We rent out telepresence robots to schools, for pupils who are too ill to attend. The robot sits on the pupil's desk while the pupil follows the lesson from a tablet at home, and each unit passes through many classes and many hands.

1. We need 2,000 robots a year.
2. It carries live picture to the pupil and sound both ways, over the school's Wi-Fi or the mobile network. The whole class must hear the pupil.
3. The pupil turns the view all the way round, without end, at 40°/s or more. The view also tilts at least 20° up, to a standing teacher, and 10° down, at 25°/s or more.
4. It shows simple facial expressions that can be read in a room lit to 500 lux. It also shows, to every side of the room, that the pupil wants to speak.
5. It runs six hours on a charge. It charges within eight hours from our micro-USB chargers (5 V, 2 A), and works while charging.
6. With the head level it is at most 200 mm wide, 170 mm deep and 330 mm high. It weighs at most 1.3 kg.
7. It stands on a desk lid that slopes 8°, whichever way it looks.
8. Children will twist it by hand. Neither movement may be damaged by that, and the robot must know afterwards where it is looking.
9. It takes a 50 N push on the forehead while another hand holds the body.
10. It still works after a fall from a 700 mm desk.
11. Our depot changes the SIM card in five minutes with an ordinary screwdriver.
12. The housing round the battery is of UL 94 V-0 material.
13. It is used indoors, at up to 35 °C.

The designer's answer:

**What classrooms do to it**

The motion itself is light work. The loads come from hands. A child who pulls with 20 N at a skirt of 90 mm radius puts 1.8 N m into the turning axis, far more than the axis needs to move. A 50 N push on the forehead drives the head back to its upper stop. There the hand is 101 mm above the tilt axis and makes 5.1 N m. A fall from the desk releases about 7.6 J (1.1 kg x 9.81 x 0.7 m). So both axes must slip, the head needs solid stops, and the heavy parts inside must be caught.

**Turn the whole body, nod only the head**

Turning the head on its neck would twist the camera's leads and end the rotation somewhere. Instead the whole body turns on a foot, and everything that needs a wire turns with it. A motor and battery in the foot would need a slip ring. Here nothing in the foot needs a wire, so the rotation is endless.

For the nod, a camera moving behind a fixed face needs a large window and doesn't show the class where the pupil looks. The head therefore tilts on an axis at the neck's top, 180.5 mm above the desk, from 15° down to 25° up.

A screen for a face would add glass and draw power all day. Two fields of 8 x 8 white LEDs behind a closed opal face do the job, and 20 colour LEDs in an opal crown signal all round.

**Six hours from three cells**

At 5 W, six hours take 30 Wh. Two 18650 cells hold 24 Wh, which fails. Three in parallel hold 36 Wh, of which about 33 can be used: 6.6 hours. They lie low, on a deck 31 mm above the desk. The charger takes 1.8 A at 5 V and feeds the robot first.

Power board, main board and an aluminium heat spreader stack above the cells. The speaker, 52 mm square and 5 W, faces forward in a closed cup behind 50 grille holes.

**The pan axis and its clutch**

The body runs on a 30 x 42 x 7 thin-section ball bearing. Three nylon pads at 45 mm radius hang 0.3 mm above a track on the foot and catch rocking.

A gear motor of 0.05 N m at 30 rpm drives an 18-tooth pinion round a fixed 72-tooth wheel, module 0.8. That gives 45°/s and 0.05 x 4 x 0.85 = 0.17 N m. Bringing the body to that speed in 0.2 s takes about 0.02 N m (1.1 kg x (0.06 m)² x 3.9 rad/s²).

The wheel is clamped to the foot by a 50 N wave spring between two friction faces. It slips at 50 N x 0.2 x (16 + 13.5) mm = 0.3 N m: above the drive, far below a child's twist. A Hall switch then finds the index magnet again within one turn.

**The tilt axis and its clutch**

The head weighs an estimated 0.26 kg. With its centre up to 40 mm off the axis it asks 0.10 N m. A motor of 0.08 N m at 20 rpm, with 14 teeth on a sector of a 56-tooth wheel, gives 0.27 N m and 30°/s. A balance spring spares the gearbox: with the head level it gives 6 N x 8 mm = 0.05 N m.

A clutch in the sector, like the one in the pan wheel, would let the sector turn out of mesh. This one sits on the motor shaft: 58 N x 0.2 x 2 x 3.9 mm = 0.09 N m, or about 0.35 at the head. The angle sensor sits on the pivot, behind the clutch, so it stays true after a slip. The stops lie 2° beyond the working range.

**A push on the forehead**

Two blades on the head frame stand 0.2 mm behind the shell. They take the push before the lens ring crosses the 1.3 mm to the camera.

At the upper stop the head's rib meets two horns on the knuckle, 31 mm from the axis. The rib pushes square to its top, on a lever of 27 mm, so they carry (5,070 - 350) / 27 = 175 N together, about 11 MPa at the horns' roots. The hollow neck, 50 x 16 mm with walls near 2 mm, sees about 6 MPa. Each of the two M4 inserts under the knuckle is pulled with about 320 N, or 2.3 MPa over its wall.

**Holding the heavy parts in a fall**

The deck of PA6-GF30 carries cells, boards and speaker on four pillars of the dish. Bare pillars would break, so walls and gussets join them to the floor. Eight ears of the deck end 0.3 mm before the shell, which takes over when the deck shifts.

**Materials and moulds**

At 2,000 a year, with curved gloss surfaces, the housings are injection moulded. Walls are mostly 2 mm and drafted, with rounded inside corners.

- Body shell and side covers are ABS V-0. Foot, dish, neck and side panels are PC-ABS V-0, the shoulder strips PC V-0. The soft power button is a V-0 TPE, and the glide pads are V-0 nylon.
- Head frame and knuckle are PC-ABS, since they carry load but don't enclose the cells. The head shell is opal PC.
- Gears are acetal, which runs dry.
- Flat metal parts are laser-cut. The edges of the clutch plate's two slots are then rounded, so that they don't cut the cord. The tilt pin and the clutch hub are turned and milled.

The body shell is one piece. Front and back halves would put a seam through the shoulders, where the neck's screws pull. The price is a mould with four slides. Windows in its side walls, under the covers, let fingers reach the plugs.

Motors, bearing, cells, speaker, camera, radio module, sensors, antennas, cord and desk clamp are bought.

**Leads past a nodding head**

Leads for camera, lights, tilt motor and angle sensor go up through an 18 x 7 mm way in the neck. A slit foam grommet keeps them off its edges. Those for camera and lights are tied to the knuckle and to the head frame. The bow between is 60 mm long and spans 44 to 50 mm, so it never pulls tight.

**Building and opening it**

Bearing, foot, pan clutch and cord go into the dish first, then the deck with its motor, cells, boards and speaker. The head is built on the knuckle, joined to the neck and screwed to the body shell. The shell is lowered over the deck and held by four screws from below. The head's leads are plugged in through the side windows. Antennas, strips, covers and panels close the sides.

For a SIM change, the right panel peels off its tape, two screws free the cover, and the card slides out of the main board's edge.

**Check against the brief**

1. 2,000 a year: suits the moulds; not costed.
2. Picture and sound: LTE, Wi-Fi, camera, microphone and speaker are fitted. Reception and loudness to be tested.
3. Turning and tilting: range met on battery: endless, 25° up (20° asked) and 15° down (10°). 45°/s (40 asked) and 30°/s (25) are from the motors' nominal speeds, so to be tested under load. While it charges, endless turning is missed, since the cable turns with the body. The controller then allows one turn either way from where the cable was plugged in, and stops at a stall too, since it can't count turns made by hand. Does the buyer need endless turning there too, at the price of a slip ring in the foot?
4. Expressions: each dot gives 0.15 lm x 0.24 x 0.25 over 2.6 x 2.6 mm, about 1,300 lm/m², three times what the face reflects at 500 lux. The face's 25% is assumed, so to be tested, as is the crown's brightness.
5. Six hours: 6.6 by calculation with new cells. Once they have lost a tenth they miss it, so the depot must change them by then. Charging takes about six hours with the robot off. Both to be tested. In use, 9 - 5 = 4 W are left to charge 36 Wh: nine hours, so the eight are missed. If the buyer needs them in use too, the robot must draw less.
6. Size and mass: met, at 180 x 149 x 296 mm (limit 200 x 170 x 330) and an estimated 1.0 to 1.15 kg (limit 1.3).
7. Slope: an estimated 10°, to be tested.
8. Twisting by hand: both axes slip, and their sensors find the view again. But the pan's encoder doesn't see a slip, so the robot misjudges its direction until it next passes the magnet. That misses the brief: unless the buyer accepts it, a sensor must read the whole turn. The slip torques rest on an assumed friction of 0.2, so to be tested.
9. Forehead push: horns and neck, at 11 and 6 MPa, stay far below the 50 MPa or so at which PC-ABS yields. The inserts' hold is to be tested. The head frame's 2 mm lugs, whose screws pass on the rib's load, are still to be worked out.
10. Fall: missed as it stands, and the weakest point. I estimate 900 to 1,400 N on the deck. The pillars yield near 1,050 N, and the shell starts to help at about 900. Most rib roots in dish and foot are still sharp. They must be rounded, and the pillars made at least twice as strong by more gussets, since thicker ones would leave deeper sink marks on the dish. Doubled, they bear 2,100 N, but being stiffer may draw 1,400 x √2 = 1,980 N, so only the fall itself can clear them. Where the gussets can go has to be worked out: pan wheel, glide pads and the shell's screws stand close to the pillars.
11. SIM: two screws and a taped panel; the five minutes are to be tested.
12. V-0: specified for shell, covers, strips, neck, dish and foot, and for the soft power button, the glide pads and the side panels stuck on the covers. The panels are of a grade rated so at their 1.2 mm. The other grades must be rated at their thinnest walls too, such as 1 mm at the shell's charging port and 1.5 mm in the covers. The pads are nylon, since acetal would miss V-0; its glide is to be tested.
13. 35 °C: to be tested. The spreader may run about 40 K above the air inside, so at 75 °C or more, and the cells may be charged only up to 45 °C. Both temperatures have to be worked out, and the spreader enlarged or the body vented if they are too high.

The foot is small, so a push of under 2 N at the forehead (10.8 N x 38 mm / 255 mm, with the weight central) tips a robot that nobody holds. It could land on a child, so a short cord ties the foot to a screw clamp on the desk's edge, which comes in the box. Tied 0.2 m from the foot's middle, it lets the foot drop no further than that. But the robot turns over as it falls, and its head can end 0.5 m below the edge, so the clamp goes on an edge where no child sits. The centre of mass, about 0.1 m up, drops 0.4 m. If the cord gives 15 mm, it then pulls with about 600 N (2 x 4.5 J / 0.015 m). At the foot's rim that would put 38 N m into a floor 2 mm thick. The cord therefore goes up through the hub and over the steel clutch plate, on the pan axis. A drop on the cord must show that the pan axis bears the jerk.

I accept two more trade-offs. Changing worn cells means taking the shell off. No brake holds the head, only the gearbox's drag.

The model below doesn't have the stronger pillars, the rounded rib roots, the rounded edges of the cord's slots, the desk clamp, the slip ring or a sensor for the whole turn. Pillars, roots, the head frame's lugs, the temperatures and the drop on the cord hold up its release; the slip ring and that sensor wait for the buyer's answers.

design.py (build123d, millimetres) builds the pieces and their assembly, and ends with product, the parts list, where each made piece names the folder of its shop programs. Its other words: bodies: what moves as one, the first standing still; joins: how the copies of a body hold; joints: a tree, each at 0 in the pose drawn; stops: copies that meet at the end of a range; couples: gears, screws, belts and cables; springs: their two ends; cables: drawn only; order: each copy with the way it comes from, and how far; show: about six seconds of the product at work; yearly: how many are made in a year; spec: the ratings, loads, sizes and flows of such a product; drives: what moves each axis; tools: tool points with their payload. Part 1 of 3:

FILE: design.py
"""Classroom telepresence robot: a bust that pans on its foot and nods its head."""
import functools
import math

from build123d import *


# ---------------------------------------------------------------- the skin
# A row is one section: height, slope up to the back (degrees), half width, y of its front, of its widest line and of
# its back, fullness in front and behind (2 is an ellipse), and how far its front arches up. The skin is faired inside its rows.
WALL, FACE_WALL, THIN = 2, 1.2, 2  # shells; before the eyes; inner mouldings
SKIRT_Z = 19
PLATE_Z, PLATE_SLOPE = 137, 6  # the flat of the shoulders
BODY = ((SKIRT_Z, 0, 90, -69, 3, 80, 2.7, 3.6, 0),
        (42, 1, 87, -68, 8, 74, 2.7, 3.7, 0),
        (83, 3, 80, -61, 13, 63, 3.0, 3.8, 0),
        (112, 4, 68, -56, 17, 56, 3.7, 4.0, 0),
        (135, 6.5, 57, -53, 20, 45, 4.4, 4.2, 0),
        (136.5, PLATE_SLOPE, 48, -38, 12, 38, 4.0, 4.0, 0),
        (PLATE_Z, PLATE_SLOPE, 37, -22, 4, 29, 3.8, 3.8, 0))
PLATE = (0, 0, 39.5, -24, 3.5, 31, 3.8, 3.8, 0)
DISH_Z = 8
DISH = ((DISH_Z, 0, 64, -64, 0, 64, 2, 2, 0), (10.5, 0, 84, -68, 2, 76, 2.5, 3.2, 0), BODY[0])
DISH_ROOM = ((DISH_Z + WALL, 0, 62, -62, 0, 62, 2, 2, 0), (12.5, 0, 83.5, -64.5, 2, 73.5, 2.5, 3.2, 0), (22, 0, 86, -65, 3, 76, 2.8, 3.7, 0))
NECK_TOP, NECK_LID = 165.5, 3
NECK = ((PLATE_Z - 0.4, PLATE_SLOPE, 30.5, 1, 15, 30.3, 3.5, 3.5, 0),
        (PLATE_Z, PLATE_SLOPE, 25.6, 6.8, 15, 25.2, 4.5, 4.5, 0),
        (142, PLATE_SLOPE, 25.2, 7.2, 15, 22.7, 4.5, 4.5, 0),
        (152, 2, 24.9, 7.6, 15, 23.5, 4.5, 4.5, 0),
        (NECK_TOP, 0, 24.5, 8, 15, 25, 4.5, 4.5, 0))  # its back flares toward the head
NECK_ROOM = ((123, 0, 23.4, 8.9, 15.2, 21.8, 4.5, 4.5, 0), (NECK_TOP - NECK_LID, 0, 22.5, 10, 15.2, 21.4, 4.5, 4.5, 0))
NECK_ROOT = (0, 0, 25.3, 7.1, 15.2, 23.8, 4.5, 4.5, 0)  # it goes on through the floor of its well
HEAD = ((166.5, 17, 40, -46, 10, 45, 3.5, 3.8, 0),
        (166.5, 17, 46.5, -52, 10, 51, 3.5, 3.8, 0),
        (172, 15.5, 48.5, -54, 8, 52, 3.5, 3.8, 0.5),
        (194, 9, 56, -63, 1, 56, 3.4, 3.6, 3),
        (237, 0, 65, -64, -7, 64, 3.1, 3.5, 9),
        (265, -9, 69, -57.5, -13, 70, 2.6, 3.5, 15))
CROWN = (HEAD[-1],
         (274, -7, 68, -55, -6, 71, 2.7, 3.6, 13),
         (287, -6, 64, -52, -4, 68, 2.6, 3.5, 6),
         (289, -8, 40, -33, 6, 46, 2.5, 2.8, 0))
ROUND = [k * math.pi / 20 for k in range(40)]
DRAFT = 1
CORNER_R, ROOT_R = WALL / 2, WALL / 4  # inside corners between walls, and the roots of lips and low rings
SEAM, LAND = 0.2, 0.6  # the gap round an inlay; the least that an edge is thick
GATE_GAP = 0.5  # the seam where an inlay's edge carries its gate's vestige

# ---------------------------------------------------------------- what the skin carries
SIDE_X, SIDE_LEAN, SIDE_TOE, STRIP_W = 71.2, 6.5, 2, 5.8  # the plane of the shoulder strips
PANEL = ((-16.5, 4, 4), (56, 4, 4), (41, 92, 9), (-10, 79.5, 22))  # corners and their radii, on that plane
PANEL_T, PANEL_BED = 1.2, 1.6  # and the cover's wall under it, with the tape
PANEL_FOOT = PANEL[0][1] - SEAM + GATE_GAP  # the panel is gated on its lower edge
GATE_TAB_AT, GATE_TAB = (17, 76), (7, 1.5)  # inside a cover, behind its panel: the sprue is cut off there, and nothing lies near it
GRILLE_Z, GRILLE_PITCH, GRILLE_RISE = 73, 10.5, 5.5
GRILLE_ROWS = (4, 5, 6, 7, 6, 7, 6, 5, 4)
GRILLE_D = (5.4, 2.6)  # in the middle and at the rim
LENS_Z, LENS_Y, LENS_D, MIC_Z, MIC_Y, MIC_D = 265, -60.4, 8.4, 274, -59.3, 2
LENS_RIM, BROW_LEAN = 10, 8  # the countersink round the lens, square to the forehead
WINDOW_D, WINDOW_T, RING_SUNK, RING_L, RING_CONE = 5.6, 1, 0.6, 1.9, 12.5
EYE_X, EYE_Z, DOT_PITCH, DOTS = 20.5, 233, 2.6, 8
FOOT_R, FOOT_FLAT_R, FOOT_Z, FOOT_TOP = 63.5, 54, 2, 7
RUBBER_R, RUBBER_AT, RUBBER_FEET = 48, 15, 4
PORT_X, PORT_Z, PORT = 22, 65, (12, 9.2)  # passes the grip of a USB micro-B plug, 10.6 x 8.5
PORT_Y, PORT_FLOOR, PORT_WALL, PORT_MOUTH = 64.4, 1, 1.2, (7.5, 2.5)  # its floor stands 0.2 before the socket, and passes only the plug's shell, 6.85 x 1.8
BUTTON_X, BUTTON_Y, BUTTON_Z, BUTTON, BACK_LEAN = -22, 65.6, 67.6, (14, 8), 14
BUTTON_GAP, BUTTON_SUNK, BUTTON_BARB = 0.4, 0.7, 0.5

# ---------------------------------------------------------------- screws and bosses
BOSS, PILOT, CLEAR = 5.4, 2, 2.8  # for thread-forming screws of 2.5
SMALL_BOSS, SMALL_PILOT, SMALL_CLEAR, DRILLED = 4.8, 1.7, 2.4, 6.2  # and of 2.2
STIFF_PILOT, STIFF_SMALL_PILOT = 2.15, 1.9  # in the dish's and the head shell's stiffer plastics
SIDE_SCREWS, SIDE_BOSS_H, SIDE_SEAT = ((-5, 43), (39, 43)), 6.5, 1.8
SIDE_WINDOW, SIM_WINDOW = (17, 52, 34, 76), (30, 68, 32, 24)  # middle, width and height: fingers reach the plugs through them, and the card on the right
SIDE_WINDOWS = {1: (SIDE_WINDOW, SIM_WINDOW), -1: (SIDE_WINDOW,)}
STRIP_PEGS, PEG_D = ((-35, 14), (55, 14), (16, 94)), 3
SKIRT_SCREWS = ((73.5, -14), (71.7, 36), (-73.5, -14), (-71.7, 36))
SHELL_GATE, SHELL_GATE_W = (76.5, -27, SKIRT_Z), 12  # the end of the shell's gate tab, which hangs free over the dish, behind the right cover
NECK_SCREWS, WELL_Z = ((31, -11), (31, 18), (-31, -11), (-31, 18)), 126
ANTENNAS, WIFI_AT = ((1, -22.5, 47), (-1, -22.5, 47)), (-1, 48, 50)  # side and place on its wall
ANTENNA, WIFI_ANTENNA, FILM_T = (25, 50, 1), (10, 36, 1), 0.3

# ---------------------------------------------------------------- pan axis
BEARING_D, BEARING_OD, BEARING_B, BEARING_Z = 30, 42, 7, 9.5  # ball bearing 6806
BEARING_TOP = BEARING_Z + BEARING_B
RETAINER_R, RETAINER_T, RETAINER_BORE, RETAINER_OD, RETAINER_LOBE = 26.5, 1, 39.4, 48, 4.5
PAN_MODULE, PAN_TEETH, PAN_PINION_TEETH = 0.8, 72, 18
PAN_CENTRES = PAN_MODULE * (PAN_TEETH + PAN_PINION_TEETH) / 2
WHEEL_Z, WHEEL_B, HUB_D = 20.5, 6, 23.5
WAVE_BORE, WAVE_OD, WAVE_T, WAVE_TURNS, WAVES = 24.8, 29.6, 0.3, 3, 3.5  # for a bore of 30 and a shaft of 24
WAVE_FREE, WAVE_H = 7.6, 3.2  # 11 N/mm, so 50 N; the 0.3 by which its room strays makes 3 N
SHIM_Z, SHIM_T, SHIM_TAB = BEARING_TOP + WALL, 1, (3, 0.9)  # width of its tabs, and their depth in the hub
CLUTCH_D, CLUTCH_T, CLUTCH_R = 30, 1.5, 7.5
HUB_TOP = SHIM_Z + SHIM_T + WAVE_H
CORD, CORD_Y = (3, 1), 2.5  # the cord to the desk: its width and thickness, and where its two strands pass the clutch plate
GLIDE_R, GLIDE_D, GLIDE_T, GLIDE_STEM, GLIDE_L, GLIDE_GAP = 45, 6, 1, 4, 4.8, 0.3
INDEX_R, INDEX_SCREW, INDEX_Z, MAGNET_Z = 38, 47, 16, 4.7
MOTOR_BOSS, MOTOR_SCREWS, MOTOR_SEAT, MOTOR_SHAFT, MOTOR_FLAT = 4, 9, 1.5, 3, 2.5  # N20 gear motor
PINION_Z = 3.5  # from the motor's face
BACKLASH, DEDENDUM = 0.3, 1.4  # of the module; they take up 0.32 between the centres of either pair

# ---------------------------------------------------------------- chassis
DECK_Z, DECK_W, DECK_FRONT, DECK_BACK = 29, 118, -42, 68
DECK_TOP = DECK_Z + THIN
PILLAR_X, PILLAR_YS, PILLAR_D = 51, (-33, 36), 6.2
DECK_SCREWS = [(x, y) for x in (PILLAR_X, -PILLAR_X) for y in PILLAR_YS]
DECK_FLOAT = ((0, 0), (0, 0.8), (1, 1), (1, 1))  # more room along x and y at each pillar: a hole and a slot beside the pan motor locate the deck, and the far two float
BRACE_T, BRACE_TOP = 1.2, DECK_Z - 1.7  # the pillars' walls and gussets
BRACE_IN, BRACE_OUT, BRACE_FRONT, BRACE_BACK = 40, 27, 45, 65  # how far their feet reach: the walls run out in the dish's rim
SNUB_X, SNUB_YS, SNUB_W, SNUB_GAP = 42, (-25, 51), 10, 0.3  # ears of the deck, two toward each wall of the shell
PACK, PACK_Y = (57, 70, 21), 29  # three 18650 cells
BED, BED_HOLE, BED_FREE, BED_T = (54, 66, 4), (34, 46, 5), 2, 1.5
PACK_Z = DECK_TOP + BED_T
STRAP_Y, STRAP_X, STRAP_Z, STRAP_W, STRAP_T, STRAP_R, STRAP_HOLE = 26, 50.5, 39, 14, 1.5, 1.5, 3.2  # its screws lie beside the boards
STRAP_HALF, STRAP_END = PACK[0] / 2 + 0.5, STRAP_X + 4.5
BOARD_T, POWER_Z, LONG_STANDOFF, SHORT_STANDOFF = 1.6, 62, 20, 6
MAIN_Z = POWER_Z + BOARD_T + LONG_STANDOFF
SPREADER_Z = MAIN_Z + BOARD_T + SHORT_STANDOFF
BOARD_SCREWS = ((41, 14), (41, 48), (-41, 14), (-41, 48))
POWER_BOARD, MAIN_BOARD = (92, 9, 63.5, 4), (92, -5, 55, 4)  # width, front, back, corner radius
SPREADER, SPREADER_T, SPREADER_HOLE = (92, 9, 53, 4), 1, 3.4
SPREADER_BAY = (18, 22)  # depth and width: it leaves the left antenna sockets open from above
MODULE, MODULE_Y = (40.5, 40.5, 2.8), 31
GAP_PAD = (30, 30, 3.5)
SWITCH_Y, SWITCH_PINS = 59, 4.5  # the line of its pins, and their pitch
SWITCH_CASE, PLUNGER_D, PLUNGER_TIP, SWITCH_TRAVEL = (-0.9, 2.6), 3.5, 5.85, 0.25  # PTS645VK58, measured from its pins
SPEAKER_Y, SPEAKER_CUT, SPEAKER_SCREWS, SPEAKER_DEEP, SPEAKER_LEAD = -45.5, 48.6, 42, 32, 21.3
TRAY, BRIM, BRIM_H, CHEST_LEAN, BOWL_T = 54, (70, 62, 8), 9.6, 9.4, 1.6
GASKET, GASKET_HOLE, GASKET_T, GASKET_GAP, MESH_T = (61, 60, 12), (50, 49, 10), 5, 3.6, 0.3
CUP_SCREWS = [(x, y) for x in (-31, 31) for y in (-37, -15)]
RAIL_DROP, RAIL_T, RAIL_FRONT = TRAY / 2 + 1, 3, 15  # the cup stands on two rails

# Plugs on the boards: x, y and the way that the lead leaves, in degrees from +x.
POWER_PLUGS = {"battery": (0, 18, 270), "pan motor": (18, 12.5, 270), "link": (-23.5, 14.5, 270), "lights": (42.5, 24.5, 0),
               "tilt motor": (-42.5, 23.2, 180), "tilt sensor": (-42.5, 32, 180), "index": (-42.5, 39.5, 180)}
MAIN_PLUGS = {"camera": (42.5, 23.2, 0), "speaker": (29.5, 5.2, 180), "link": (-31, 0.5, 270)}
BATTERY_PINS_Y, BATTERY_PITCH, BATTERY_PIN_HOLE = 23, 3.96, 1.7  # JST VH
COAX_PLUGS = ((40, 2), (-40, 26), (-40, 34))  # LTE diversity, LTE main, Wi-Fi

# ---------------------------------------------------------------- tilt axis
PIVOT_Y, PIVOT_Z = 16.5, 180.5
TILT_RANGE = (-15, 25)  # up is positive; the knuckle stops the head 2 degrees further on, and at -19 the chin lies on the chest
BARREL_R, BARREL_X, BARREL_RIM, CHEEK_T, CHEEK_TOP = 17, 24.5, 7.4, 3.3, 14
BARREL_FOOT, CHEEK = NECK_TOP - PIVOT_Z, (-9, 14.4)  # front and back of a cheek's top
WAY, WAY_Y = (18, 7), 15.5  # the cable way through the neck
KNUCKLE_SCREW_X, KNUCKLE_HOLE = 17, 4.5
INSERT_HOLE, INSERT_L, INSERT_BOSS = 5.7, 8, 10.8  # for heat-set inserts M4, whose knurl is 6.3 across
LEAD_D, LEADS_W, TIE_W, TIE_T = 2.8, 4.2, 2.5, 1  # the camera's lead; its width with the lights' twin beside it; their ties
TONGUE_X, TONGUE_Y = 4, -21  # where they are tied to the knuckle
COVER_T, COVER_L = 0.6, 10  # dust cover of the tilt motor's gearbox
TILT_MODULE, TILT_TEETH, TILT_PINION_TEETH, TILT_SHIFT, SECTOR_TEETH = 0.8, 56, 14, 0.3, range(9, 24)
TILT_CENTRES = TILT_MODULE * (TILT_TEETH + TILT_PINION_TEETH) / 2
TOWER_T, TOWER_TOP, MOTOR_BAY = 2.8, TILT_CENTRES + 5.5, (12.3, 10.4)
BUSH_OD, BUSH_BORE, BUSH_FLANGE = 5.5, 5.42, 0.75
HORN, HORN_T = ((-8, CHEEK_TOP), (-34, 9), (-34, 6.9), (-28, 2.1), (-15, -1.5), (-8, 7)), 2.9  # the upper stop
EAR_R, EAR_L, EAR_BOSS_X = 25.4, -29, 28  # inner faces of the frame's ears; the end of the right one's boss
SECTOR_X, SECTOR_B, SECTOR_HUB, SECTOR_SCREW = 31.5, 4, 8, (-8, 7)
PIN_D, PIN_PLAY, PIN_FLAT, PIN_NOSE_D, PIN_POINT = 4, 0.04, 3.5, 3, (1.4, 2.5)  # its point's tip and length
PIN_ENDS, PIN_STEP, PIN_FLAT_ENDS = (-34, SECTOR_X + SECTOR_B), -28.8, (-25.2, EAR_BOSS_X + 0.2)
SENSOR_X, SENSOR_PEG, SENSOR_W, SENSOR_T = -25.4, 11, 11.2, 3.1
PAD_X, PAD = -28.85, (2, 7)  # thrust pads on both sides of the sensor
# The clutch lies on the motor's shaft. Its sizes run from the hub's inner end; 58 N x 0.2 x 2 x 3.9 mm make 0.09 N m, and 0.35 at the head.
COLLAR_D, COLLAR_L, HUB_BORE_L, SET_SCREW, HUB_SCREW, HUB_THREAD = 9.5, 4.5, 7, 2.5, 3, 9
STEM_D, STEM_FLAT, TILT_PINION_B, WASHER_T = 5.5, 5, 5, 1
COIL_D, COIL_WIRE, COIL_TURNS, COIL_FREE, COIL_FITTED = 8.5, 1.2, 4.5, 15.3, 10.5  # 12 N/mm
WASHER_Z = COLLAR_L + TILT_PINION_B
HUB_L, STEM_FLAT_END = WASHER_Z + WASHER_T + COIL_FITTED, WASHER_Z - 0.7
SPRING_X, SPRING_EYE, SPRING_HOOK_Y = -22.8, (11.5, 11), 9
SPRING_D, SPRING_WIRE, SPRING_COILS, SPRING_FREE = 5, 0.6, 48, 37
GROMMET, GROMMET_SLOT, GROMMET_T = (22.5, 13, 2), (17, 1.1, 0.5), 2

# ---------------------------------------------------------------- inside the head
HEAD_LEAN = 12  # the head's mouldings are drawn along a line that leans back so far; their origin is the pivot
SLOT = (25.3, -11.6, 17.7)  # half width, front, back
FRAME_FRONT, FRAME_BACK, FRAME_CHIN, FRAME_TOP, FRAME_DRAFT = -70, 12, 14, 78, 0.7
LUG_SCREWS, LUG_Z = ((35, -27), (-35, -27)), -14
FRAME_WINDOWS, TIE_Z = ((-9, 33, 36, 48), (-48, 45, 24, 44)), 21  # middle, width and height; the tie on its front wall
BAR_SCREWS, BAR_Z = ((12, 22.3), (-12, 22.3)), 13
CROWN_Y, CROWN_BOARD_Z, CROWN_BOARD, CROWN_LEDS = -31, 84, (104, 90, 30), 20
CROWN_SCREWS = [(x, CROWN_Y + y) for x in (-17, 17) for y in (-18, 18)]
CROWN_BOARD_T, FACE_BOARD_T = 0.8, 1.2
BAND_T, BAND_WINDOW = 1.6, (20, 56, 6)  # the crown band's wall, and the window in its floor under the cap
FACE_Y, FACE_BOARD, FACE_SCREWS = -53.8, (72, 21, -29, 8), (44, 34)  # width, top, bottom, chin chamfer
BAFFLE, BAFFLE_WEB, BAFFLE_GAP, CELL = 22, (27, 1.2), 0.3, (1.8, 2.1)  # a field; the web's height and thickness; room to the face; a cell at the board and at the face
BAFFLE_PEG, PEG_HOLE, PEG_BARB, PEG_TAIL = 11.9, 1.8, 2.6, (1.2, 5)
CAMERA_Y, CAMERA_SCREWS, CAMERA_PLUG_Z, CAMERA_BARREL = -49.2, 22, 260, (7, 7.4)  # the barrel ends 1.3 short of the lens ring
LENS_GASKET_BORE, LENS_GASKET_T = 4.4, 1.8
BUMPER_X, BUMPER_Z, BUMPER, BUMPER_GAP = 17.5, 64.5, (7, 3), 0.2
FACE_PLUGS, CROWN_PLUG = {"lights": (0, 0), "crown": (0, 11)}, (0, 17)
CAP_T, CAP_INSET, SNAP_X, SNAP_W, SNAP_T, SNAP_BARB, SNAP_L, SNAP_RETURN = 1.8, 3, 29, 7, 1.1, 0.6, 9, 40

UP, DOWN = (Align.CENTER, Align.CENTER, Align.MIN), (Align.CENTER, Align.CENTER, Align.MAX)
HEAD_AT = Pos(0, PIVOT_Y, PIVOT_Z) * Rot(-HEAD_LEAN, 0, 0)
LEVEL = HEAD_AT.inverse()  # the robot's frame, seen from the head's
PLATE_AT = Pos(0, 0, PLATE_Z) * Rot(PLATE_SLOPE, 0, 0)
CAP_AT = Pos(0, 0, CROWN[-1][0]) * Rot(CROWN[-1][1], 0, 0)
BRIM_AT = Pos(0, 0, BRIM_H) * Rot(-CHEST_LEAN, 0, 0)
FORWARD, BACKWARD = Rot(90, 0, 0), Plane((0, 0, 0), (-1, 0, 0), (0, 1, 0)).location
OVER = Rot(180, 0, 0)
LENS_AT = Pos(0, LENS_Y, LENS_Z) * FORWARD
RING_AT, BROW_AT = LENS_AT * Pos(0, 0, -RING_SUNK), LENS_AT * Rot(-BROW_LEAN, 0, 0)
SPEAKER_AT = Pos(0, SPEAKER_Y, GRILLE_Z) * FORWARD


def tan(degrees):
    return math.tan(math.radians(degrees))


def polar(radius, first, count=3):
    return [Pos((Rot(0, 0, first + 360 * k / count) * Pos(radius, 0, 0)).position) for k in range(count)]


def side_at(side):
    """The plane of a shoulder strip: z points out of the robot, y up."""
    lean, toe = math.radians(SIDE_LEAN), math.radians(SIDE_TOE)
    out = side * math.cos(lean) * math.cos(toe), math.cos(lean) * math.sin(toe), math.sin(lean)
    return Plane((side * SIDE_X, 0, SKIRT_Z), (-math.sin(toe), side * math.cos(toe), 0), out).location


def across(x, z=0, way=1):
    """On the tilt axis, or z above it: z runs along the axis, y up."""
    return Plane((x, PIVOT_Y, PIVOT_Z + z), (0, way, 0), (way, 0, 0)).location


SECTOR_SEAT_AT = across(SECTOR_X + SECTOR_B - THIN) * Pos(SECTOR_SCREW)
FACE_AT = Pos(0, FACE_Y, EYE_Z) * FORWARD
BAFFLE_AT = FACE_AT * Pos(0, 0, FACE_BOARD_T)
# A tie lies round a wall and the leads on it: x points from the wall's middle to the leads, z along them.
KNUCKLE_TIE_AT = Plane((TONGUE_X, PIVOT_Y + TONGUE_Y, PIVOT_Z + BARREL_RIM - THIN / 2), (0, 0, 1), (0, -1, 0)).location
HEAD_TIE_AT = HEAD_AT * Pos(0, FRAME_FRONT + THIN / 2, 0) * Rot(-FRAME_DRAFT, 0, 0) * Pos(0, 0, TIE_Z) * Rot(0, 0, 90)


# ================================================================ lofted forms
def faired(rows, u):
    """The row at u, 0 to 1, of the B-spline that the rows control."""
    degree = min(3, len(rows) - 1)
    spans = len(rows) - degree
    knots = [0] * degree + [k / spans for k in range(spans + 1)] + [1] * degree
    first = min(max(int(u * spans), 0), spans - 1)
    mix = list(rows[first:first + degree + 1])
    for level in range(1, degree + 1):
        for j in range(degree, level - 1, -1):
            share = (u - knots[first + j]) / (knots[first + j + 1 + degree - level] - knots[first + j])
            mix[j] = [a + (b - a) * share for a, b in zip(mix[j - 1], mix[j])]
    return mix[degree]


def on_row(row, turn):
    z, slope, half, front, widest, back, n_front, n_back, arch = row
    sin, cos = math.sin(turn), math.cos(turn)
    n = n_back if cos > 0 else n_front
    reach = (abs(sin) ** n + abs(cos) ** n) ** (-1 / n)
    y = widest + (back - widest if cos > 0 else widest - front) * reach * cos
    return Vector(half * reach * sin, y, z + y * tan(slope) + arch * max(-reach * cos, 0) ** 3)


def ring(points, at=Location()):
    return Wire([Edge.make_spline([(at * Pos(p)).position for p in points], periodic=True, parameters=list(range(len(points) + 1)))])


def outline(row, inset, z, seen=Location()):
    """A row's outline seen along z of the frame given, drawn in by inset and laid at height z."""
    points = []
    for turn in ROUND:
        a, p, b = [(seen * Pos(on_row(row, turn + step))).position for step in (-0.01, 0, 0.01)]
        points.append(Vector(p.X, p.Y, z) + Vector(b.Y - a.Y, a.X - b.X, 0).normalized() * inset)
    return ring(points)


def plug(row, inset, z0, z1, draft=0, seen=Location()):
    """That outline as a solid from z0 to z1, narrowing by the draft."""
    return Solid.make_loft([outline(row, inset, z0, seen), outline(row, inset + abs(z1 - z0) * tan(draft), z1, seen)], ruled=True)


@functools.cache
def skin(rows, wall=0, count=25, below=None, above=None, at=Location()):
    """The solid inside the rows, less a wall (a size, or a function of the place). It runs straight on to the heights below and above, in the frame at."""
    rings = []
    for k in range(count):
        row, before, after = [faired(rows, k / (count - 1) + step) for step in (0, -1e-4, 1e-4)]
        points = []
        for turn in ROUND:
            p = on_row(row, turn)
            normal = (on_row(after, turn) - on_row(before, turn)).cross(on_row(row, turn + 1e-3) - on_row(row, turn - 1e-3)).normalized()
            points.append(p - normal * (wall(p) if callable(wall) else wall))
        if k == 0 and below is None or k == count - 1 and above is None:  # a closed end is flat
            lift = sum(p.Z - p.Y * tan(row[1]) for p in points) / len(points)
            points = [Vector(p.X, p.Y, lift + p.Y * tan(row[1])) for p in points]
        rings.append([(at * Pos(p)).position for p in points])
    for end, height in ((0, below), (-1, above)):
        if height is not None:
            runs = [(p, p - q, (height - p.Z) / (p.Z - q.Z)) for p, q in zip(rings[end], rings[1 if end == 0 else -2])]
            n = math.ceil(min(steps for *_, steps in runs))
            more = [[p + step * (k + (steps - n) * (k / n) ** 2) for p, step, steps in runs] for k in range(1, n + 1)]
            rings = more[::-1] + rings if end == 0 else rings + more
    return Solid.make_loft([ring(points) for points in rings])


def body_skin(wall=0):
    return skin(BODY, wall, below=0)


def head_wall(p):
    """The face thins gradually before the eyes, so that they shine through."""
    return WALL - (WALL - FACE_WALL) * math.exp(-((p.Z - EYE_Z) / 21) ** 4 - (p.X / 44) ** 6) * (p.Y < 0)


def above_seam(drop=0):
    """All that lies above the seam of the crown, in the head's frame."""
    z, slope, _, front, widest, *_, arch = HEAD[-1]
    reach = 2 * (front - widest)
    brow = [(widest + reach * k / 3, z - drop + (widest + reach * k / 3) * tan(slope) + 8 * arch * (k == 3)) for k in range(4)]
    back = 140, z - drop + 140 * tan(slope)
    with BuildPart() as sky:
        with BuildSketch(Plane.YZ):
            with BuildLine():
                Bezier(*brow)
                Polyline(brow[-1], (-200, brow[-1][1]), (-200, 500), (back[0], 500), back, brow[0])
            make_face()
        extrude(amount=140, both=True)
    return LEVEL * sky.part


def slab(at, z0, z1, size=400):
    return Solid.make_box(size, size, z1 - z0, Plane(at * Pos(-size / 2, -size / 2, z0)))


def post(d, height, draft=DRAFT):
    """A boss or core pin that stands on z = 0 and is d across at its tip."""
    return Solid.make_cone(d / 2 + height * tan(draft), d / 2, height)


def rod(d, z0, z1):
    return Solid.make_cylinder(d / 2, z1 - z0, Plane.XY.offset(z0))


def pilot(d, depth):
    """A drafted hole that is d across at z = 0 and goes down from there."""
    return OVER * Solid.make_cone(d / 2, d / 2 - depth * tan(0.6), depth)


def turned(*profile):
    """Revolves a profile of (radius, z) in the part that is being built."""
    with BuildSketch(Plane.XZ) as section:
        Polygon(*profile, align=None)
    revolve(section.sketch, axis=Axis.Z)


def circles(builder, *corners):
    """The edges that those corners (radius, z) of a turned profile have become."""
    return [e for e in builder.edges().filter_by(GeomType.CIRCLE) if any(math.hypot(e.radius - r, e.arc_center.Z - z) < 0.05 for r, z in corners)]


def eased(solid, radius, end=0):
    """The solid with the rim of its lowest (0) or highest (-1) face rounded."""
    return solid.fillet(radius, solid.faces().sort_by(Axis.Z)[end].edges())


def gear_outline(module, teeth, shift=0, only=None, hub=0):
    """Involute teeth of 20 degrees, the first on +x; with only, a sector of those teeth on a hub of that radius."""
    pitch = module * teeth / 2
    base, root, tip = pitch * math.cos(math.radians(20)), pitch - module * (DEDENDUM - shift), pitch + module * (1 + shift)
    involute = lambda r: math.tan(math.acos(min(base / r, 1))) - math.acos(min(base / r, 1))
    half = lambda r: (math.pi / 2 + 2 * shift * tan(20) - BACKLASH / 2) / teeth + involute(pitch) - involute(r)
    at = lambda r, a: (r * math.cos(a), r * math.sin(a))
    radii, step = [root + (tip - root) * k / 4 for k in range(5)], 2 * math.pi / teeth
    edges, numbers = [], only or range(teeth)
    for a in (k * step for k in numbers):
        edges += [Edge.make_spline([at(r, a + way * half(r)) for r in radii]) for way in (-1, 1)]
        edges.append(Edge.make_three_point_arc(at(tip, a - half(tip)), at(tip, a), at(tip, a + half(tip))))
        edges.append(Edge.make_three_point_arc(at(root, a + half(root)), at(root, a + step / 2), at(root, a + step - half(root))))
    if only:
        start, end, flare = numbers[0] * step - half(root), (numbers[-1] + 1) * step - half(root), math.acos(hub / root)
        edges += [Edge.make_line(at(root, start), at(hub, start - flare)), Edge.make_line(at(root, end), at(hub, end + flare)),
                  Edge.make_three_point_arc(at(hub, start - flare), at(hub, (start + end) / 2 + math.pi), at(hub, end + flare))]
    return Face(Wire(edges))


def flatted(d, flat, z0, z1):
    """A D-shaped shaft or hole, its flat toward +y."""
    return rod(d, z0, z1) - Solid.make_box(d, d, z1 - z0, Plane((-d / 2, flat - d / 2, z0)))


def hexagon(flats, height):
    """Two of its flats face along x."""
    with BuildPart() as bar:
        with BuildSketch():
            RegularPolygon(flats / 2, 6, major_radius=False, rotation=30)
        extrude(amount=height)
    return bar.part


# ================================================================ foot and pan axis
def make_foot():
    floor, seat, hub, track = FOOT_Z + WALL, BEARING_D / 2, HUB_D / 2 - 0.05, DISH_Z - GLIDE_T - GLIDE_GAP
    with BuildPart() as foot:
        turned((0, HUB_TOP - WALL), (hub - WALL - 0.1, HUB_TOP - WALL), (hub - WALL + 0.1, BEARING_TOP - 2.5), (seat - WALL, BEARING_TOP - 2.5),
               (seat - WALL + 0.3, FOOT_Z), (FOOT_FLAT_R, FOOT_Z), (FOOT_R, FOOT_TOP - 1), (FOOT_R, FOOT_TOP), (FOOT_R - 3.5, FOOT_TOP), (FOOT_FLAT_R - 0.5, floor),
               (GLIDE_R + 1, floor), (GLIDE_R + 0.9, track), (GLIDE_R - 0.9, track), (GLIDE_R - 1, floor),  # track of the glide pads
               (seat + 1.5, floor), (seat + 1.4, BEARING_Z), (seat - 0.15, BEARING_Z), (seat - 0.25, BEARING_TOP - 0.8), (seat - 0.6, BEARING_TOP - 0.3),
               (hub + 0.08, BEARING_TOP - 0.3), (hub, HUB_TOP - 0.4), (hub - 0.4, HUB_TOP), (0, HUB_TOP))
        fillet(circles(foot, (hub - WALL - 0.1, HUB_TOP - WALL), (seat - WALL, BEARING_TOP - 2.5), (seat + 1.5, floor)), CORNER_R)
        fillet(circles(foot, (GLIDE_R + 1, floor), (GLIDE_R - 1, floor)), ROOT_R)
        fillet(circles(foot, (hub + 0.08, BEARING_TOP - 0.3)), 0.3)  # it ends under the pan wheel's floor
        with BuildSketch(Plane.XZ):  # nine lands without draft are the seat of the 6806
            Polygon((seat - 1, BEARING_Z), (seat, BEARING_Z), (seat, BEARING_TOP - 1.6), (seat - 0.4, BEARING_TOP - 0.9), (seat - 1, BEARING_TOP - 0.9), align=None)
        land = revolve(axis=Axis.Z, revolution_arc=10, mode=Mode.PRIVATE)
        with PolarLocations(0, 9, 10):
            add(land)
        with BuildSketch(Plane.XY.offset(floor)):
            with PolarLocations((seat + 1 + GLIDE_R) / 2, 6):
                Rectangle(GLIDE_R - seat - 1, 1.3)
        extrude(amount=2)
        with BuildSketch(Plane.XY.offset(HUB_TOP - 1)):  # webs from the screws' bosses to the hub
            with PolarLocations(CLUTCH_R + 1.8, 3):
                Rectangle(3, 4.2)
        extrude(amount=BEARING_TOP - 1.5 - HUB_TOP, taper=DRAFT)
        with Locations((0, 0, HUB_TOP)):
            with PolarLocations(CLUTCH_R, 3):
                add(OVER * post(5, 10.7))
                add(pilot(PILOT, 9.3), mode=Mode.SUBTRACT)
        with BuildSketch(Plane.XY.offset(SHIM_Z - 0.4)):  # grooves for the shim ring's tabs
            with PolarLocations(HUB_D / 2 - SHIM_TAB[1] - 0.15, 3):
                Rectangle(2, SHIM_TAB[0] + 0.25, align=(Align.MIN, Align.CENTER))
        extrude(amount=HUB_TOP - SHIM_Z + 1, taper=-DRAFT, mode=Mode.SUBTRACT)
        with BuildSketch(Plane.XY.offset(HUB_TOP)):  # the cord passes here, and bears on the clutch plate
            RectangleRounded(CORD[0] + 1, 2 * CORD_Y + 2, 1)
        extrude(amount=-WALL - 0.5, mode=Mode.SUBTRACT)
        with Locations((0, INDEX_R, floor)):  # pocket of the index magnet
            add(post(6.6, 2.4))
            add(rod(4.06, MAGNET_Z - floor, 3), mode=Mode.SUBTRACT)
    return foot.part


def brace(foot, crest):
    """A drafted rib along x under the deck: where its foot and its crest begin and end."""
    with BuildPart() as rib:
        for z, (start, end) in ((DISH_Z, foot), (BRACE_TOP, crest)):
            with BuildSketch(Plane(((start + end) / 2, 0, z))):
                Rectangle(end - start, BRACE_T + 2 * (BRACE_TOP - z) * tan(0.6))
        loft(ruled=True)
    return rib.part


def pillar_braces():
    """A wall joins the two pillars of each side, and a gusset crosses each pillar. In a fall they pass the deck's load into the floor as shear."""
    (front, back), stub = PILLAR_YS, PILLAR_D / 2 + 1.5
    with BuildPart() as braces:
        with GridLocations(2 * PILLAR_X, 0, 2, 1):
            add(Rot(0, 0, 90) * brace((front - BRACE_FRONT, back + BRACE_BACK), (front - stub, back + stub)))
        with Locations(*[Pos(x, y) * Rot(0, 0, 180 * (x < 0)) for x, y in DECK_SCREWS]):
            add(brace((-BRACE_IN, BRACE_OUT), (-stub, stub)))
        add(skin(DISH, WALL / 2, 9, above=DECK_Z), mode=Mode.INTERSECT)
    return braces.part


def make_dish():
    floor, bore = DISH_Z + WALL, BEARING_OD / 2
    wells = [Pos(x, y, SKIRT_Z - 12) for x, y in SKIRT_SCREWS]  # for the shell's screws
    with BuildPart() as room:
        add(skin(DISH_ROOM, count=9))
        add([at * post(9, 12) for at in wells], mode=Mode.SUBTRACT)
        add(Pos(0, 0, floor - 0.5) * post(2 * (bore + WALL), BEARING_TOP - floor + 0.3), mode=Mode.SUBTRACT)  # housing of the bearing
        fillet([edge for face in room.faces() if face.center().Z < BEARING_TOP for wire in face.inner_wires() for edge in wire.edges()], CORNER_R)
    with BuildPart() as dish:
        add(skin(DISH, count=9))
        add(plug(BODY[0], WALL + 0.8, SKIRT_Z - 0.5, SKIRT_Z + 2, DRAFT))  # lip inside the shell
        fillet(dish.edges(Select.NEW), ROOT_R)
        for side in (1, -1):
            add(slab(side_at(side), -WALL - 0.4, 0.5) & slab(Location(), SKIRT_Z, DECK_Z), mode=Mode.SUBTRACT)
        add(room.part, mode=Mode.SUBTRACT)
        with Locations((0, 0, floor - 0.5)):
            with PolarLocations(RETAINER_R, 3, 60):
                add(post(BOSS + 2, BEARING_TOP - floor + 0.5))
            with Locations(*polar(GLIDE_R, 30)):
                add(post(GLIDE_STEM + 3.4, DISH_Z + GLIDE_L - floor + 0.5))
            with Locations((0, INDEX_SCREW)):
                add(post(SMALL_BOSS, INDEX_Z - floor + 0.5))
            with Locations(*DECK_SCREWS):
                add(post(PILLAR_D, DECK_Z - floor + 0.5, 1.2))
        with BuildSketch(Plane.XY.offset(floor - 0.5)):
            with PolarLocations(42, 6):
                Rectangle(39, 1.4)
        extrude(amount=3.4, taper=DRAFT)
        add(pillar_braces())
        with Locations(*wells):
            add([post(5.5, 12 - THIN), rod(CLEAR, 0, 13)], mode=Mode.SUBTRACT)
        with BuildSketch(Plane.XZ):  # pocket of the 6806, with a shoulder and a lead-in
            Polygon((0, 0), (RETAINER_BORE / 2, 0), (RETAINER_BORE / 2, BEARING_Z), (bore + 0.15, BEARING_Z), (bore + 0.25, BEARING_TOP - 0.7), (bore + 0.7, BEARING_TOP), (0, BEARING_TOP), align=None)
        revolve(axis=Axis.Z, mode=Mode.SUBTRACT)
        with BuildSketch(Plane.XZ):  # nine lands without draft are its seat, a light press fit
            Polygon((bore - 0.03, BEARING_Z), (bore + 1, BEARING_Z), (bore + 1, BEARING_TOP - 0.9), (bore + 0.4, BEARING_TOP - 0.9), (bore - 0.03, BEARING_TOP - 1.6), align=None)
        land = revolve(axis=Axis.Z, revolution_arc=8, mode=Mode.PRIVATE)
        with PolarLocations(0, 9, 10):
            add(land)
        with Locations(*[Pos(0, 0, BEARING_TOP) * at for at in polar(RETAINER_R, 60)], (0, INDEX_SCREW, INDEX_Z)):
            add(pilot(STIFF_SMALL_PILOT, 6.6), mode=Mode.SUBTRACT)
        with Locations(*polar(GLIDE_R, 30)):
            add(rod(GLIDE_STEM, 0, BEARING_TOP), mode=Mode.SUBTRACT)
        with Locations(*DECK_SCREWS):  # the pillars are cored from both ends
            add([Pos(0, 0, DECK_Z) * pilot(STIFF_PILOT, 9.3), Pos(0, 0, DISH_Z) * post(2.6, DECK_Z - DISH_Z - 11.3)], mode=Mode.SUBTRACT)
    return dish.part


def make_glide_pad():
    stem, catch = GLIDE_STEM / 2 - 0.05, GLIDE_L + 0.1
    with BuildPart() as barbs:
        turned((0, catch), (stem, catch), (stem + 0.45, catch + 0.2), (stem + 0.45, catch + 0.5), (stem - 0.1, catch + 1.6), (0, catch + 1.6))
        Box(2.4, 10, 20, mode=Mode.INTERSECT)
    with BuildPart() as pad:  # its slit stem snaps through the dish
        turned((0, -GLIDE_T), (GLIDE_D / 2 - 0.4, -GLIDE_T), (GLIDE_D / 2, 0.4 - GLIDE_T), (GLIDE_D / 2, 0), (stem, 0), (stem, catch + 1), (stem - 0.3, catch + 1.8), (0, catch + 1.8))
        add(barbs.part)
        with Locations((0, 0, 0.2)):
            Box(10, 1.3, 10, align=UP, mode=Mode.SUBTRACT)
    return pad.part


def make_bearing_retainer():
    with BuildPart() as retainer:
        with BuildSketch() as plan:
            Circle(RETAINER_OD / 2)
            with PolarLocations(RETAINER_R, 3, 60):
                Circle(RETAINER_LOBE)
            fillet([v for v in plan.vertices() if abs(math.hypot(v.X, v.Y) - RETAINER_OD / 2) < 0.01 and abs(v.Y) > 0.01], 2)
            Circle(RETAINER_BORE / 2, mode=Mode.SUBTRACT)
            with PolarLocations(RETAINER_R, 3, 60):
                Circle(SMALL_CLEAR / 2, mode=Mode.SUBTRACT)
        extrude(amount=RETAINER_T)
    return retainer.part


def make_pan_wheel():
    rim, drop = PAN_MODULE * PAN_TEETH / 2 - 3, WHEEL_Z - BEARING_TOP
    with BuildPart() as wheel:
        extrude(gear_outline(PAN_MODULE, PAN_TEETH), amount=WHEEL_B, dir=(0, 0, 1))
        with Locations(Pos(0, 0, WHEEL_B) * OVER):
            add(post(2 * rim, WHEEL_B - WALL), mode=Mode.SUBTRACT)
        with Locations(OVER):  # the floor of this cup is clamped between the bearing's inner ring and the shim ring, and slips there
            add(post(BEARING_D + 4, drop))
        with Locations(Pos(0, 0, WALL) * OVER):
            add(post(CLUTCH_D + 0.3, drop), mode=Mode.SUBTRACT)
        add(rod(HUB_D + 0.2, -drop, 0), mode=Mode.SUBTRACT)
    return wheel.part


def make_shim_ring():  # its tabs key it to the foot, so that the wheel has two friction faces
    with BuildPart() as shim:
        with BuildSketch():
            Circle(WAVE_OD / 2)
            Circle(HUB_D / 2 + 0.2, mode=Mode.SUBTRACT)
            with PolarLocations(HUB_D / 2 - SHIM_TAB[1], 3):
                Rectangle(2, SHIM_TAB[0], align=(Align.MIN, Align.CENTER))
        extrude(amount=SHIM_T)
    return shim.part


def make_clutch_plate():
    with BuildPart() as plate:
        with BuildSketch():
            Circle(CLUTCH_D / 2)
            with GridLocations(0, 2 * CORD_Y, 1, 2):  # slots of the cord
                RectangleRounded(CORD[0] + 0.6, CORD[1] + 0.6, 0.5, mode=Mode.SUBTRACT)
            with PolarLocations(CLUTCH_R, 3):
                Circle(CLEAR / 2, mode=Mode.SUBTRACT)
        extrude(amount=CLUTCH_T)
    return plate.part


def make_cord():  # it lies over the bridge between the clutch plate's slots; drawn to the foot's underside, from where its ends run to the desk
    (width, t), drop = CORD, HUB_TOP + CLUTCH_T - FOOT_Z
    with BuildPart() as cord:
        with BuildSketch(Plane.YZ):
            with Locations((0, t)):
                Rectangle(2 * CORD_Y + t, drop + t, align=(Align.CENTER, Align.MAX))
            Rectangle(2 * CORD_Y - t, drop, align=(Align.CENTER, Align.MAX), mode=Mode.SUBTRACT)
        extrude(amount=width / 2, both=True)
    return cord.part


def make_pan_pinion():
    width = WHEEL_B + 1.5
    with BuildPart() as gear:
        extrude(gear_outline(PAN_MODULE, PAN_PINION_TEETH), amount=width, dir=(0, 0, 1))
        add(flatted(MOTOR_SHAFT - 0.09, MOTOR_FLAT - 0.09, 0, width), mode=Mode.SUBTRACT)  # pressed on the N20's D shaft
        Cone(MOTOR_SHAFT / 2 + 0.3, 0.9, 0.9, align=UP, mode=Mode.SUBTRACT)
        with BuildSketch(Plane.XY.offset(width)):  # cored to an even wall
            Circle(4.9)
            Circle(3.3, mode=Mode.SUBTRACT)
        extrude(amount=-5.5, taper=DRAFT, mode=Mode.SUBTRACT)
    return gear.part


# ================================================================ inside the body
def rail_z(y, way):
    """The top (1) or underside (-1) of the speaker cup's drafted rails at y."""
    return GRILLE_Z - RAIL_DROP + way * (RAIL_T / 2 - (RAIL_FRONT + y - SPEAKER_Y) * tan(0.5))


def snubbers():
    """Channels that run out from the deck and end just short of the shell, which catches them in a fall. Their ends lean as its walls do, and guide it on."""
    with BuildPart() as ears:
        for at in [Pos(0, y, DECK_Z) for y in SNUB_YS] + [Pos(x, 0, DECK_Z) * Rot(0, 0, 90) for x in (-SNUB_X, SNUB_X)]:
            with BuildSketch(Plane(at)):
                Rectangle(160, SNUB_W)
            extrude(amount=5, taper=DRAFT)
        for at in [Pos(0, y, DECK_TOP) for y in SNUB_YS] + [Pos(x, 0, DECK_TOP) * Rot(0, 0, 90) for x in (-SNUB_X, SNUB_X)]:
            with BuildSketch(Plane(at)):
                Rectangle(170, SNUB_W - 3.4)
            extrude(amount=5, taper=-DRAFT, mode=Mode.SUBTRACT)
        add(body_skin(WALL + SNUB_GAP), mode=Mode.INTERSECT)
        add([slab(side_at(side), -WALL - SNUB_GAP, 60) for side in (1, -1)], mode=Mode.SUBTRACT)
    return ears.part


def opened(d, more):
    """A circle made so much wider along x and y: a larger circle, or a slot along y."""
    with BuildSketch() as hole:
        if more[1] > more[0]:
            SlotOverall(d + more[1], d + more[0], rotation=90)
        else:
            Circle((d + more[0]) / 2)
    return hole.sketch

def make_chassis():
    middle, long = (DECK_FRONT + DECK_BACK) / 2, DECK_BACK - DECK_FRONT
    with BuildPart() as chassis:
        with BuildSketch(Plane((0, middle, DECK_Z))):
            RectangleRounded(DECK_W, long, 10)
        extrude(amount=6, taper=DRAFT)
        add(snubbers())
        with BuildSketch(Plane((0, middle, DECK_Z + 6))):
            RectangleRounded(DECK_W - 3.4, long - 3.4, 8.3)
        extrude(amount=THIN - 6, taper=DRAFT, mode=Mode.SUBTRACT)
        with BuildSketch(Plane.XY.offset(DECK_TOP)):  # fences of the battery bay
            with Locations((0, PACK_Y)):
                with GridLocations(0, PACK[1] + 2.2, 1, 2):
                    Rectangle(36, 1.6)
                with GridLocations(PACK[0] + 2.2, 44, 2, 2):
                    Rectangle(1.6, 12)
            with Locations((0, DECK_BACK - 2)):
                Rectangle(36, 2)
        extrude(amount=6, taper=DRAFT)
        with Locations(*[(x, y, DECK_Z) for x, y in BOARD_SCREWS]):  # hollow pillars for heat-set inserts M3
            add(post(8, POWER_Z - DECK_Z, 0.7))
            add(post(4.2, POWER_Z - DECK_Z - 9, 0.7), mode=Mode.SUBTRACT)
            add(rod(4, POWER_Z - DECK_Z - 7, POWER_Z), mode=Mode.SUBTRACT)
        for x, y, top in [(x, STRAP_Y, STRAP_Z) for x in (-STRAP_X, STRAP_X)] + [(x, y, rail_z(y, -1)) for x, y in CUP_SCREWS]:
            with Locations((x, y, DECK_Z)):
                add(post(BOSS, top - DECK_Z))
                add(Pos(0, 0, top - DECK_Z) * pilot(PILOT, top - DECK_Z - 1.5), mode=Mode.SUBTRACT)
        for (x, y), more in zip(DECK_SCREWS, DECK_FLOAT):  # collars that sit over the dish's pillars
            seat = Plane((x, y, DECK_Z))
            extrude(seat * opened(PILLAR_D + 3, more), amount=-1.5, taper=DRAFT)
            extrude(seat * opened(PILLAR_D + 0.2, more), amount=-2, mode=Mode.SUBTRACT)
            extrude(seat * opened(CLEAR, more), amount=THIN, mode=Mode.SUBTRACT)
        with Locations(Pos(0, 0, DECK_Z) * OVER):  # the sprue is cut off on this pad
            add(post(5, 1.5))
        with Locations((PAN_CENTRES, 0, DECK_Z)):  # seat of the N20
            add(rod(14, 0, THIN - MOTOR_SEAT), mode=Mode.SUBTRACT)
            add(rod(MOTOR_BOSS + 0.1, 0, THIN), mode=Mode.SUBTRACT)
            with GridLocations(0, MOTOR_SCREWS, 1, 2):
                add(rod(1.8, 0, THIN), mode=Mode.SUBTRACT)
        with BuildSketch(Plane.XY.offset(DECK_Z)):  # windows for air and for the index sensor's lead
            with Locations((-45, -10)):
                RectangleRounded(18, 22, 4)
            with Locations((0, -24)):
                RectangleRounded(44, 22, 4)
            with Locations((0, PACK_Y)):
                RectangleRounded(*BED_HOLE)
        extrude(amount=THIN, mode=Mode.SUBTRACT)
    return chassis.part


def make_battery_strap():
    top, t = PACK_Z + PACK[2] - STRAP_Z, STRAP_T
    half = [(STRAP_END, 0), (STRAP_HALF, 0), (STRAP_HALF, top)], [(STRAP_HALF + t, top + t), (STRAP_HALF + t, t), (STRAP_END, t)]
    with BuildPart() as strap:
        with BuildSketch(Plane.XZ) as section:
            Polygon(*half[0], *[(-x, z) for x, z in half[0][::-1]], *[(-x, z) for x, z in half[1][::-1]], *half[1], align=None)
            for (x, z), radius in zip(half[0][1:] + half[1][:2], (STRAP_R + t, STRAP_R, STRAP_R + t, STRAP_R)):
                fillet([v for v in section.vertices() if math.hypot(abs(v.X) - x, v.Y - z) < 0.01], radius)
        extrude(amount=STRAP_W / 2, both=True)
        with GridLocations(2 * STRAP_X, 0, 2, 1):
            add(rod(STRAP_HOLE, 0, t), mode=Mode.SUBTRACT)
    return strap.part


def pad(size, thickness, hole=None):
    with BuildPart() as sheet:
        with BuildSketch():
            RectangleRounded(*size)
            if hole:
                RectangleRounded(*hole, mode=Mode.SUBTRACT)
        extrude(amount=thickness)
    return sheet.part


def make_battery_bed():
    return pad(BED, BED_FREE, BED_HOLE)


def make_speaker_mesh():
    return pad(BRIM, MESH_T)


def make_speaker_gasket():
    return pad(GASKET, GASKET_T, GASKET_HOLE)


def stacked_plate(size, thickness, hole):
    """A plate of the stack on the chassis's four pillars."""
    width, front, back, radius = size
    with BuildPart() as plate:
        with BuildSketch():
            with Locations((0, (front + back) / 2)):
                RectangleRounded(width, back - front, radius)
            with Locations(*BOARD_SCREWS):
                Circle(hole / 2, mode=Mode.SUBTRACT)
        extrude(amount=thickness)
    return plate.part


def make_power_board():
    with BuildPart() as board:
        add(stacked_plate(POWER_BOARD, BOARD_T, 3.2))
        with Locations((POWER_PLUGS["battery"][0], BATTERY_PINS_Y)), GridLocations(BATTERY_PITCH, 0, 3, 1):
            Hole(BATTERY_PIN_HOLE / 2)
    return board.part


def make_main_board():
    return stacked_plate(MAIN_BOARD, BOARD_T, 3.2)


def make_heat_spreader():
    (width, front, back, _), (deep, wide) = SPREADER, SPREADER_BAY
    with BuildPart() as spreader:
        add(stacked_plate(SPREADER, SPREADER_T, SPREADER_HOLE))
        with BuildSketch():
            with Locations((-width / 2, (front + back) / 2)):
                RectangleRounded(2 * deep, wide, 4)
        extrude(amount=SPREADER_T, mode=Mode.SUBTRACT)
        fillet([e for e in spreader.edges().filter_by(Axis.Z).group_by(Axis.X)[0] if abs(e.center().Y - (front + back) / 2) < wide / 2 + 0.1], 2)
    return spreader.part


def make_speaker_cup():
    deep, corner = SPEAKER_DEEP + 2, BOWL_T / 2
    bowl = eased(Pos(0, 0, RAIL_FRONT) * OVER * post(SPEAKER_CUT + 2 * BOWL_T - 1.2, RAIL_FRONT + deep + BOWL_T), corner + BOWL_T)
    with BuildPart() as room:
        with BuildSketch():
            RectangleRounded(TRAY, TRAY, 4)
        extrude(amount=20, taper=-DRAFT)
        fillet(room.faces().sort_by(Axis.Z)[0].edges(), corner)
        add(eased(OVER * post(SPEAKER_CUT - 1.2, deep), corner))
    with BuildPart() as tray:
        with BuildSketch(Plane.XY.offset(-THIN)):
            RectangleRounded(TRAY + 2 * THIN, TRAY + 2 * THIN, 6)
        extrude(amount=20, taper=-DRAFT)
        fillet(tray.faces().sort_by(Axis.Z)[0].edges(), 2 * corner)
        with BuildSketch(Plane(BRIM_AT)):
            RectangleRounded(BRIM[0] + 1, BRIM[1] + 1, BRIM[2])
        extrude(amount=THIN, dir=(0, 0, -1))
        fillet([edge for edge in tray.edges(Select.NEW) if Plane(BRIM_AT).to_local_coords(edge.center()).Z < -THIN / 2], corner)
        add(bowl)
        fillet(circles(tray, (SPEAKER_CUT / 2 + BOWL_T, -THIN)), corner)
    with BuildPart() as cup:
        add(bowl)
        with BuildSketch(Plane.XY.offset(RAIL_FRONT)):
            with Locations((-29, -RAIL_DROP), (29, -RAIL_DROP)):
                Rectangle(12, RAIL_T)
        extrude(amount=-RAIL_FRONT - deep - 0.5, taper=0.5)
        with BuildSketch(Plane.XY.offset(RAIL_FRONT)):  # webs from the bowl to the rails
            with PolarLocations(31.8, 2, 225, 180):
                Rectangle(15.4, 2.6)
        extrude(amount=-RAIL_FRONT - deep + 1, taper=0.5)
        fillet([edge for edge in cup.edges(Select.NEW) if edge.length > deep and abs(edge.center().X) < SPEAKER_CUT / 2], ROOT_R)
        add(tray.part)
        add(slab(BRIM_AT, 0, 30), mode=Mode.SUBTRACT)
        with Locations(Pos(0, 0, -1) * OVER), GridLocations(SPEAKER_SCREWS, SPEAKER_SCREWS, 2, 2):
            add(post(BOSS + 0.4, 8.5))
        with BuildSketch(Plane.XY.offset(-THIN)):  # webs from the bowl to the upper bosses
            with PolarLocations(27, 2, 45, 180):
                Rectangle(4, 2.4)
        extrude(amount=-7, taper=DRAFT)
        add(room.part, mode=Mode.SUBTRACT)
        with Locations(OVER):
            with GridLocations(SPEAKER_SCREWS, SPEAKER_SCREWS, 2, 2):
                add(OVER * pilot(PILOT, 8.2), mode=Mode.SUBTRACT)
            with Locations((0, -SPEAKER_LEAD)):  # a drop of glue seals the leads in this hole
                add(rod(2.6, deep - 1, deep + BOWL_T), mode=Mode.SUBTRACT)
        with Locations(*[Pos(x, -RAIL_DROP, SPEAKER_Y - y) * FORWARD for x, y in CUP_SCREWS]):
            add(rod(CLEAR, -RAIL_T / 2, RAIL_T / 2), mode=Mode.SUBTRACT)
    return cup.part


# ================================================================ the body's covers
def grille():
    """Each hole's x, z and diameter."""
    holes = []
    for row, count in enumerate(GRILLE_ROWS):
        for column in range(count):
            x, z = (column - (count - 1) / 2) * GRILLE_PITCH, (row - len(GRILLE_ROWS) // 2) * GRILLE_RISE
            share = max(math.hypot(x / 33, z / 25) - 0.22, 0) / 0.78
            holes.append((x, GRILLE_Z + z, round(GRILLE_D[0] + (GRILLE_D[1] - GRILLE_D[0]) * min(share, 1), 1)))
    return holes


def grille_pins(start=-50):
    return [Pos(x, 0, z) * FORWARD * rod(d, -start, 80) for x, z, d in grille()]


def back_openings():
    """The charging port and the power button's hole."""
    with BuildPart() as openings:
        with BuildSketch(Plane(Pos(PORT_X, PORT_Y + PORT_FLOOR, PORT_Z) * BACKWARD)):
            RectangleRounded(*PORT, 2.5)
        extrude(amount=25, taper=-DRAFT)
        with BuildSketch(Plane(Pos(PORT_X, PORT_Y - 0.3, PORT_Z) * BACKWARD)):  # it widens outward, and leads the plug in
            RectangleRounded(*PORT_MOUTH, 0.5)
        extrude(amount=PORT_FLOOR + 1, taper=-10)
        with BuildSketch(Plane.XZ.offset(-62)):
            with Locations((BUTTON_X, BUTTON_Z)):
                SlotOverall(BUTTON[0] + 2 * BUTTON_GAP, BUTTON[1] + 2 * BUTTON_GAP)
        extrude(amount=-30)
    return openings.part


def port_collar():
    """It closes the port round the socket, so that nothing can be poked in beside it. Upward it runs out in the leaning wall."""
    with BuildPart() as collar:
        with BuildSketch(Plane((PORT_X, PORT_Y + 0.05, PORT_Z - PORT[1] / 2 - PORT_WALL))):
            Rectangle(PORT[0] + 2 * PORT_WALL, 10, align=(Align.CENTER, Align.MIN))
        extrude(amount=20, taper=-0.6)
        fillet(collar.faces().sort_by(Axis.Z)[0].edges().filter_by(Axis.Y), 2.5 + PORT_WALL)
    return collar.part


def side_window(side):
    with BuildPart() as window:
        with BuildSketch(Plane(side_at(side) * Pos(0, 0, -WALL - 1))):
            for u, v, width, height in SIDE_WINDOWS[side]:
                with Locations((side * u, v)):
                    RectangleRounded(width, height, 6)
        extrude(amount=WALL + 3, dir=(side, 0, 0))
    return window.part


def cover_screws(side):
    """Where a cover's screws bear: they run along x, as the slides of the shell's mould do."""
    return [Plane((side_at(side) * Pos(side * u, v, SIDE_BOSS_H + SIDE_SEAT)).position, (0, side, 0), (side, 0, 0)).location for u, v in SIDE_SCREWS]


def skirt_lug():
    with BuildPart() as lug:
        with BuildSketch() as plan:
            Polygon((2.9, -2.7), (2.9, 2.7), (-4.5, 3.2), (-4.5, -3.2), align=None)
            fillet(plan.vertices().group_by(Axis.X)[-1], 2.2)
        extrude(amount=10.5, taper=DRAFT)
    return lug.part
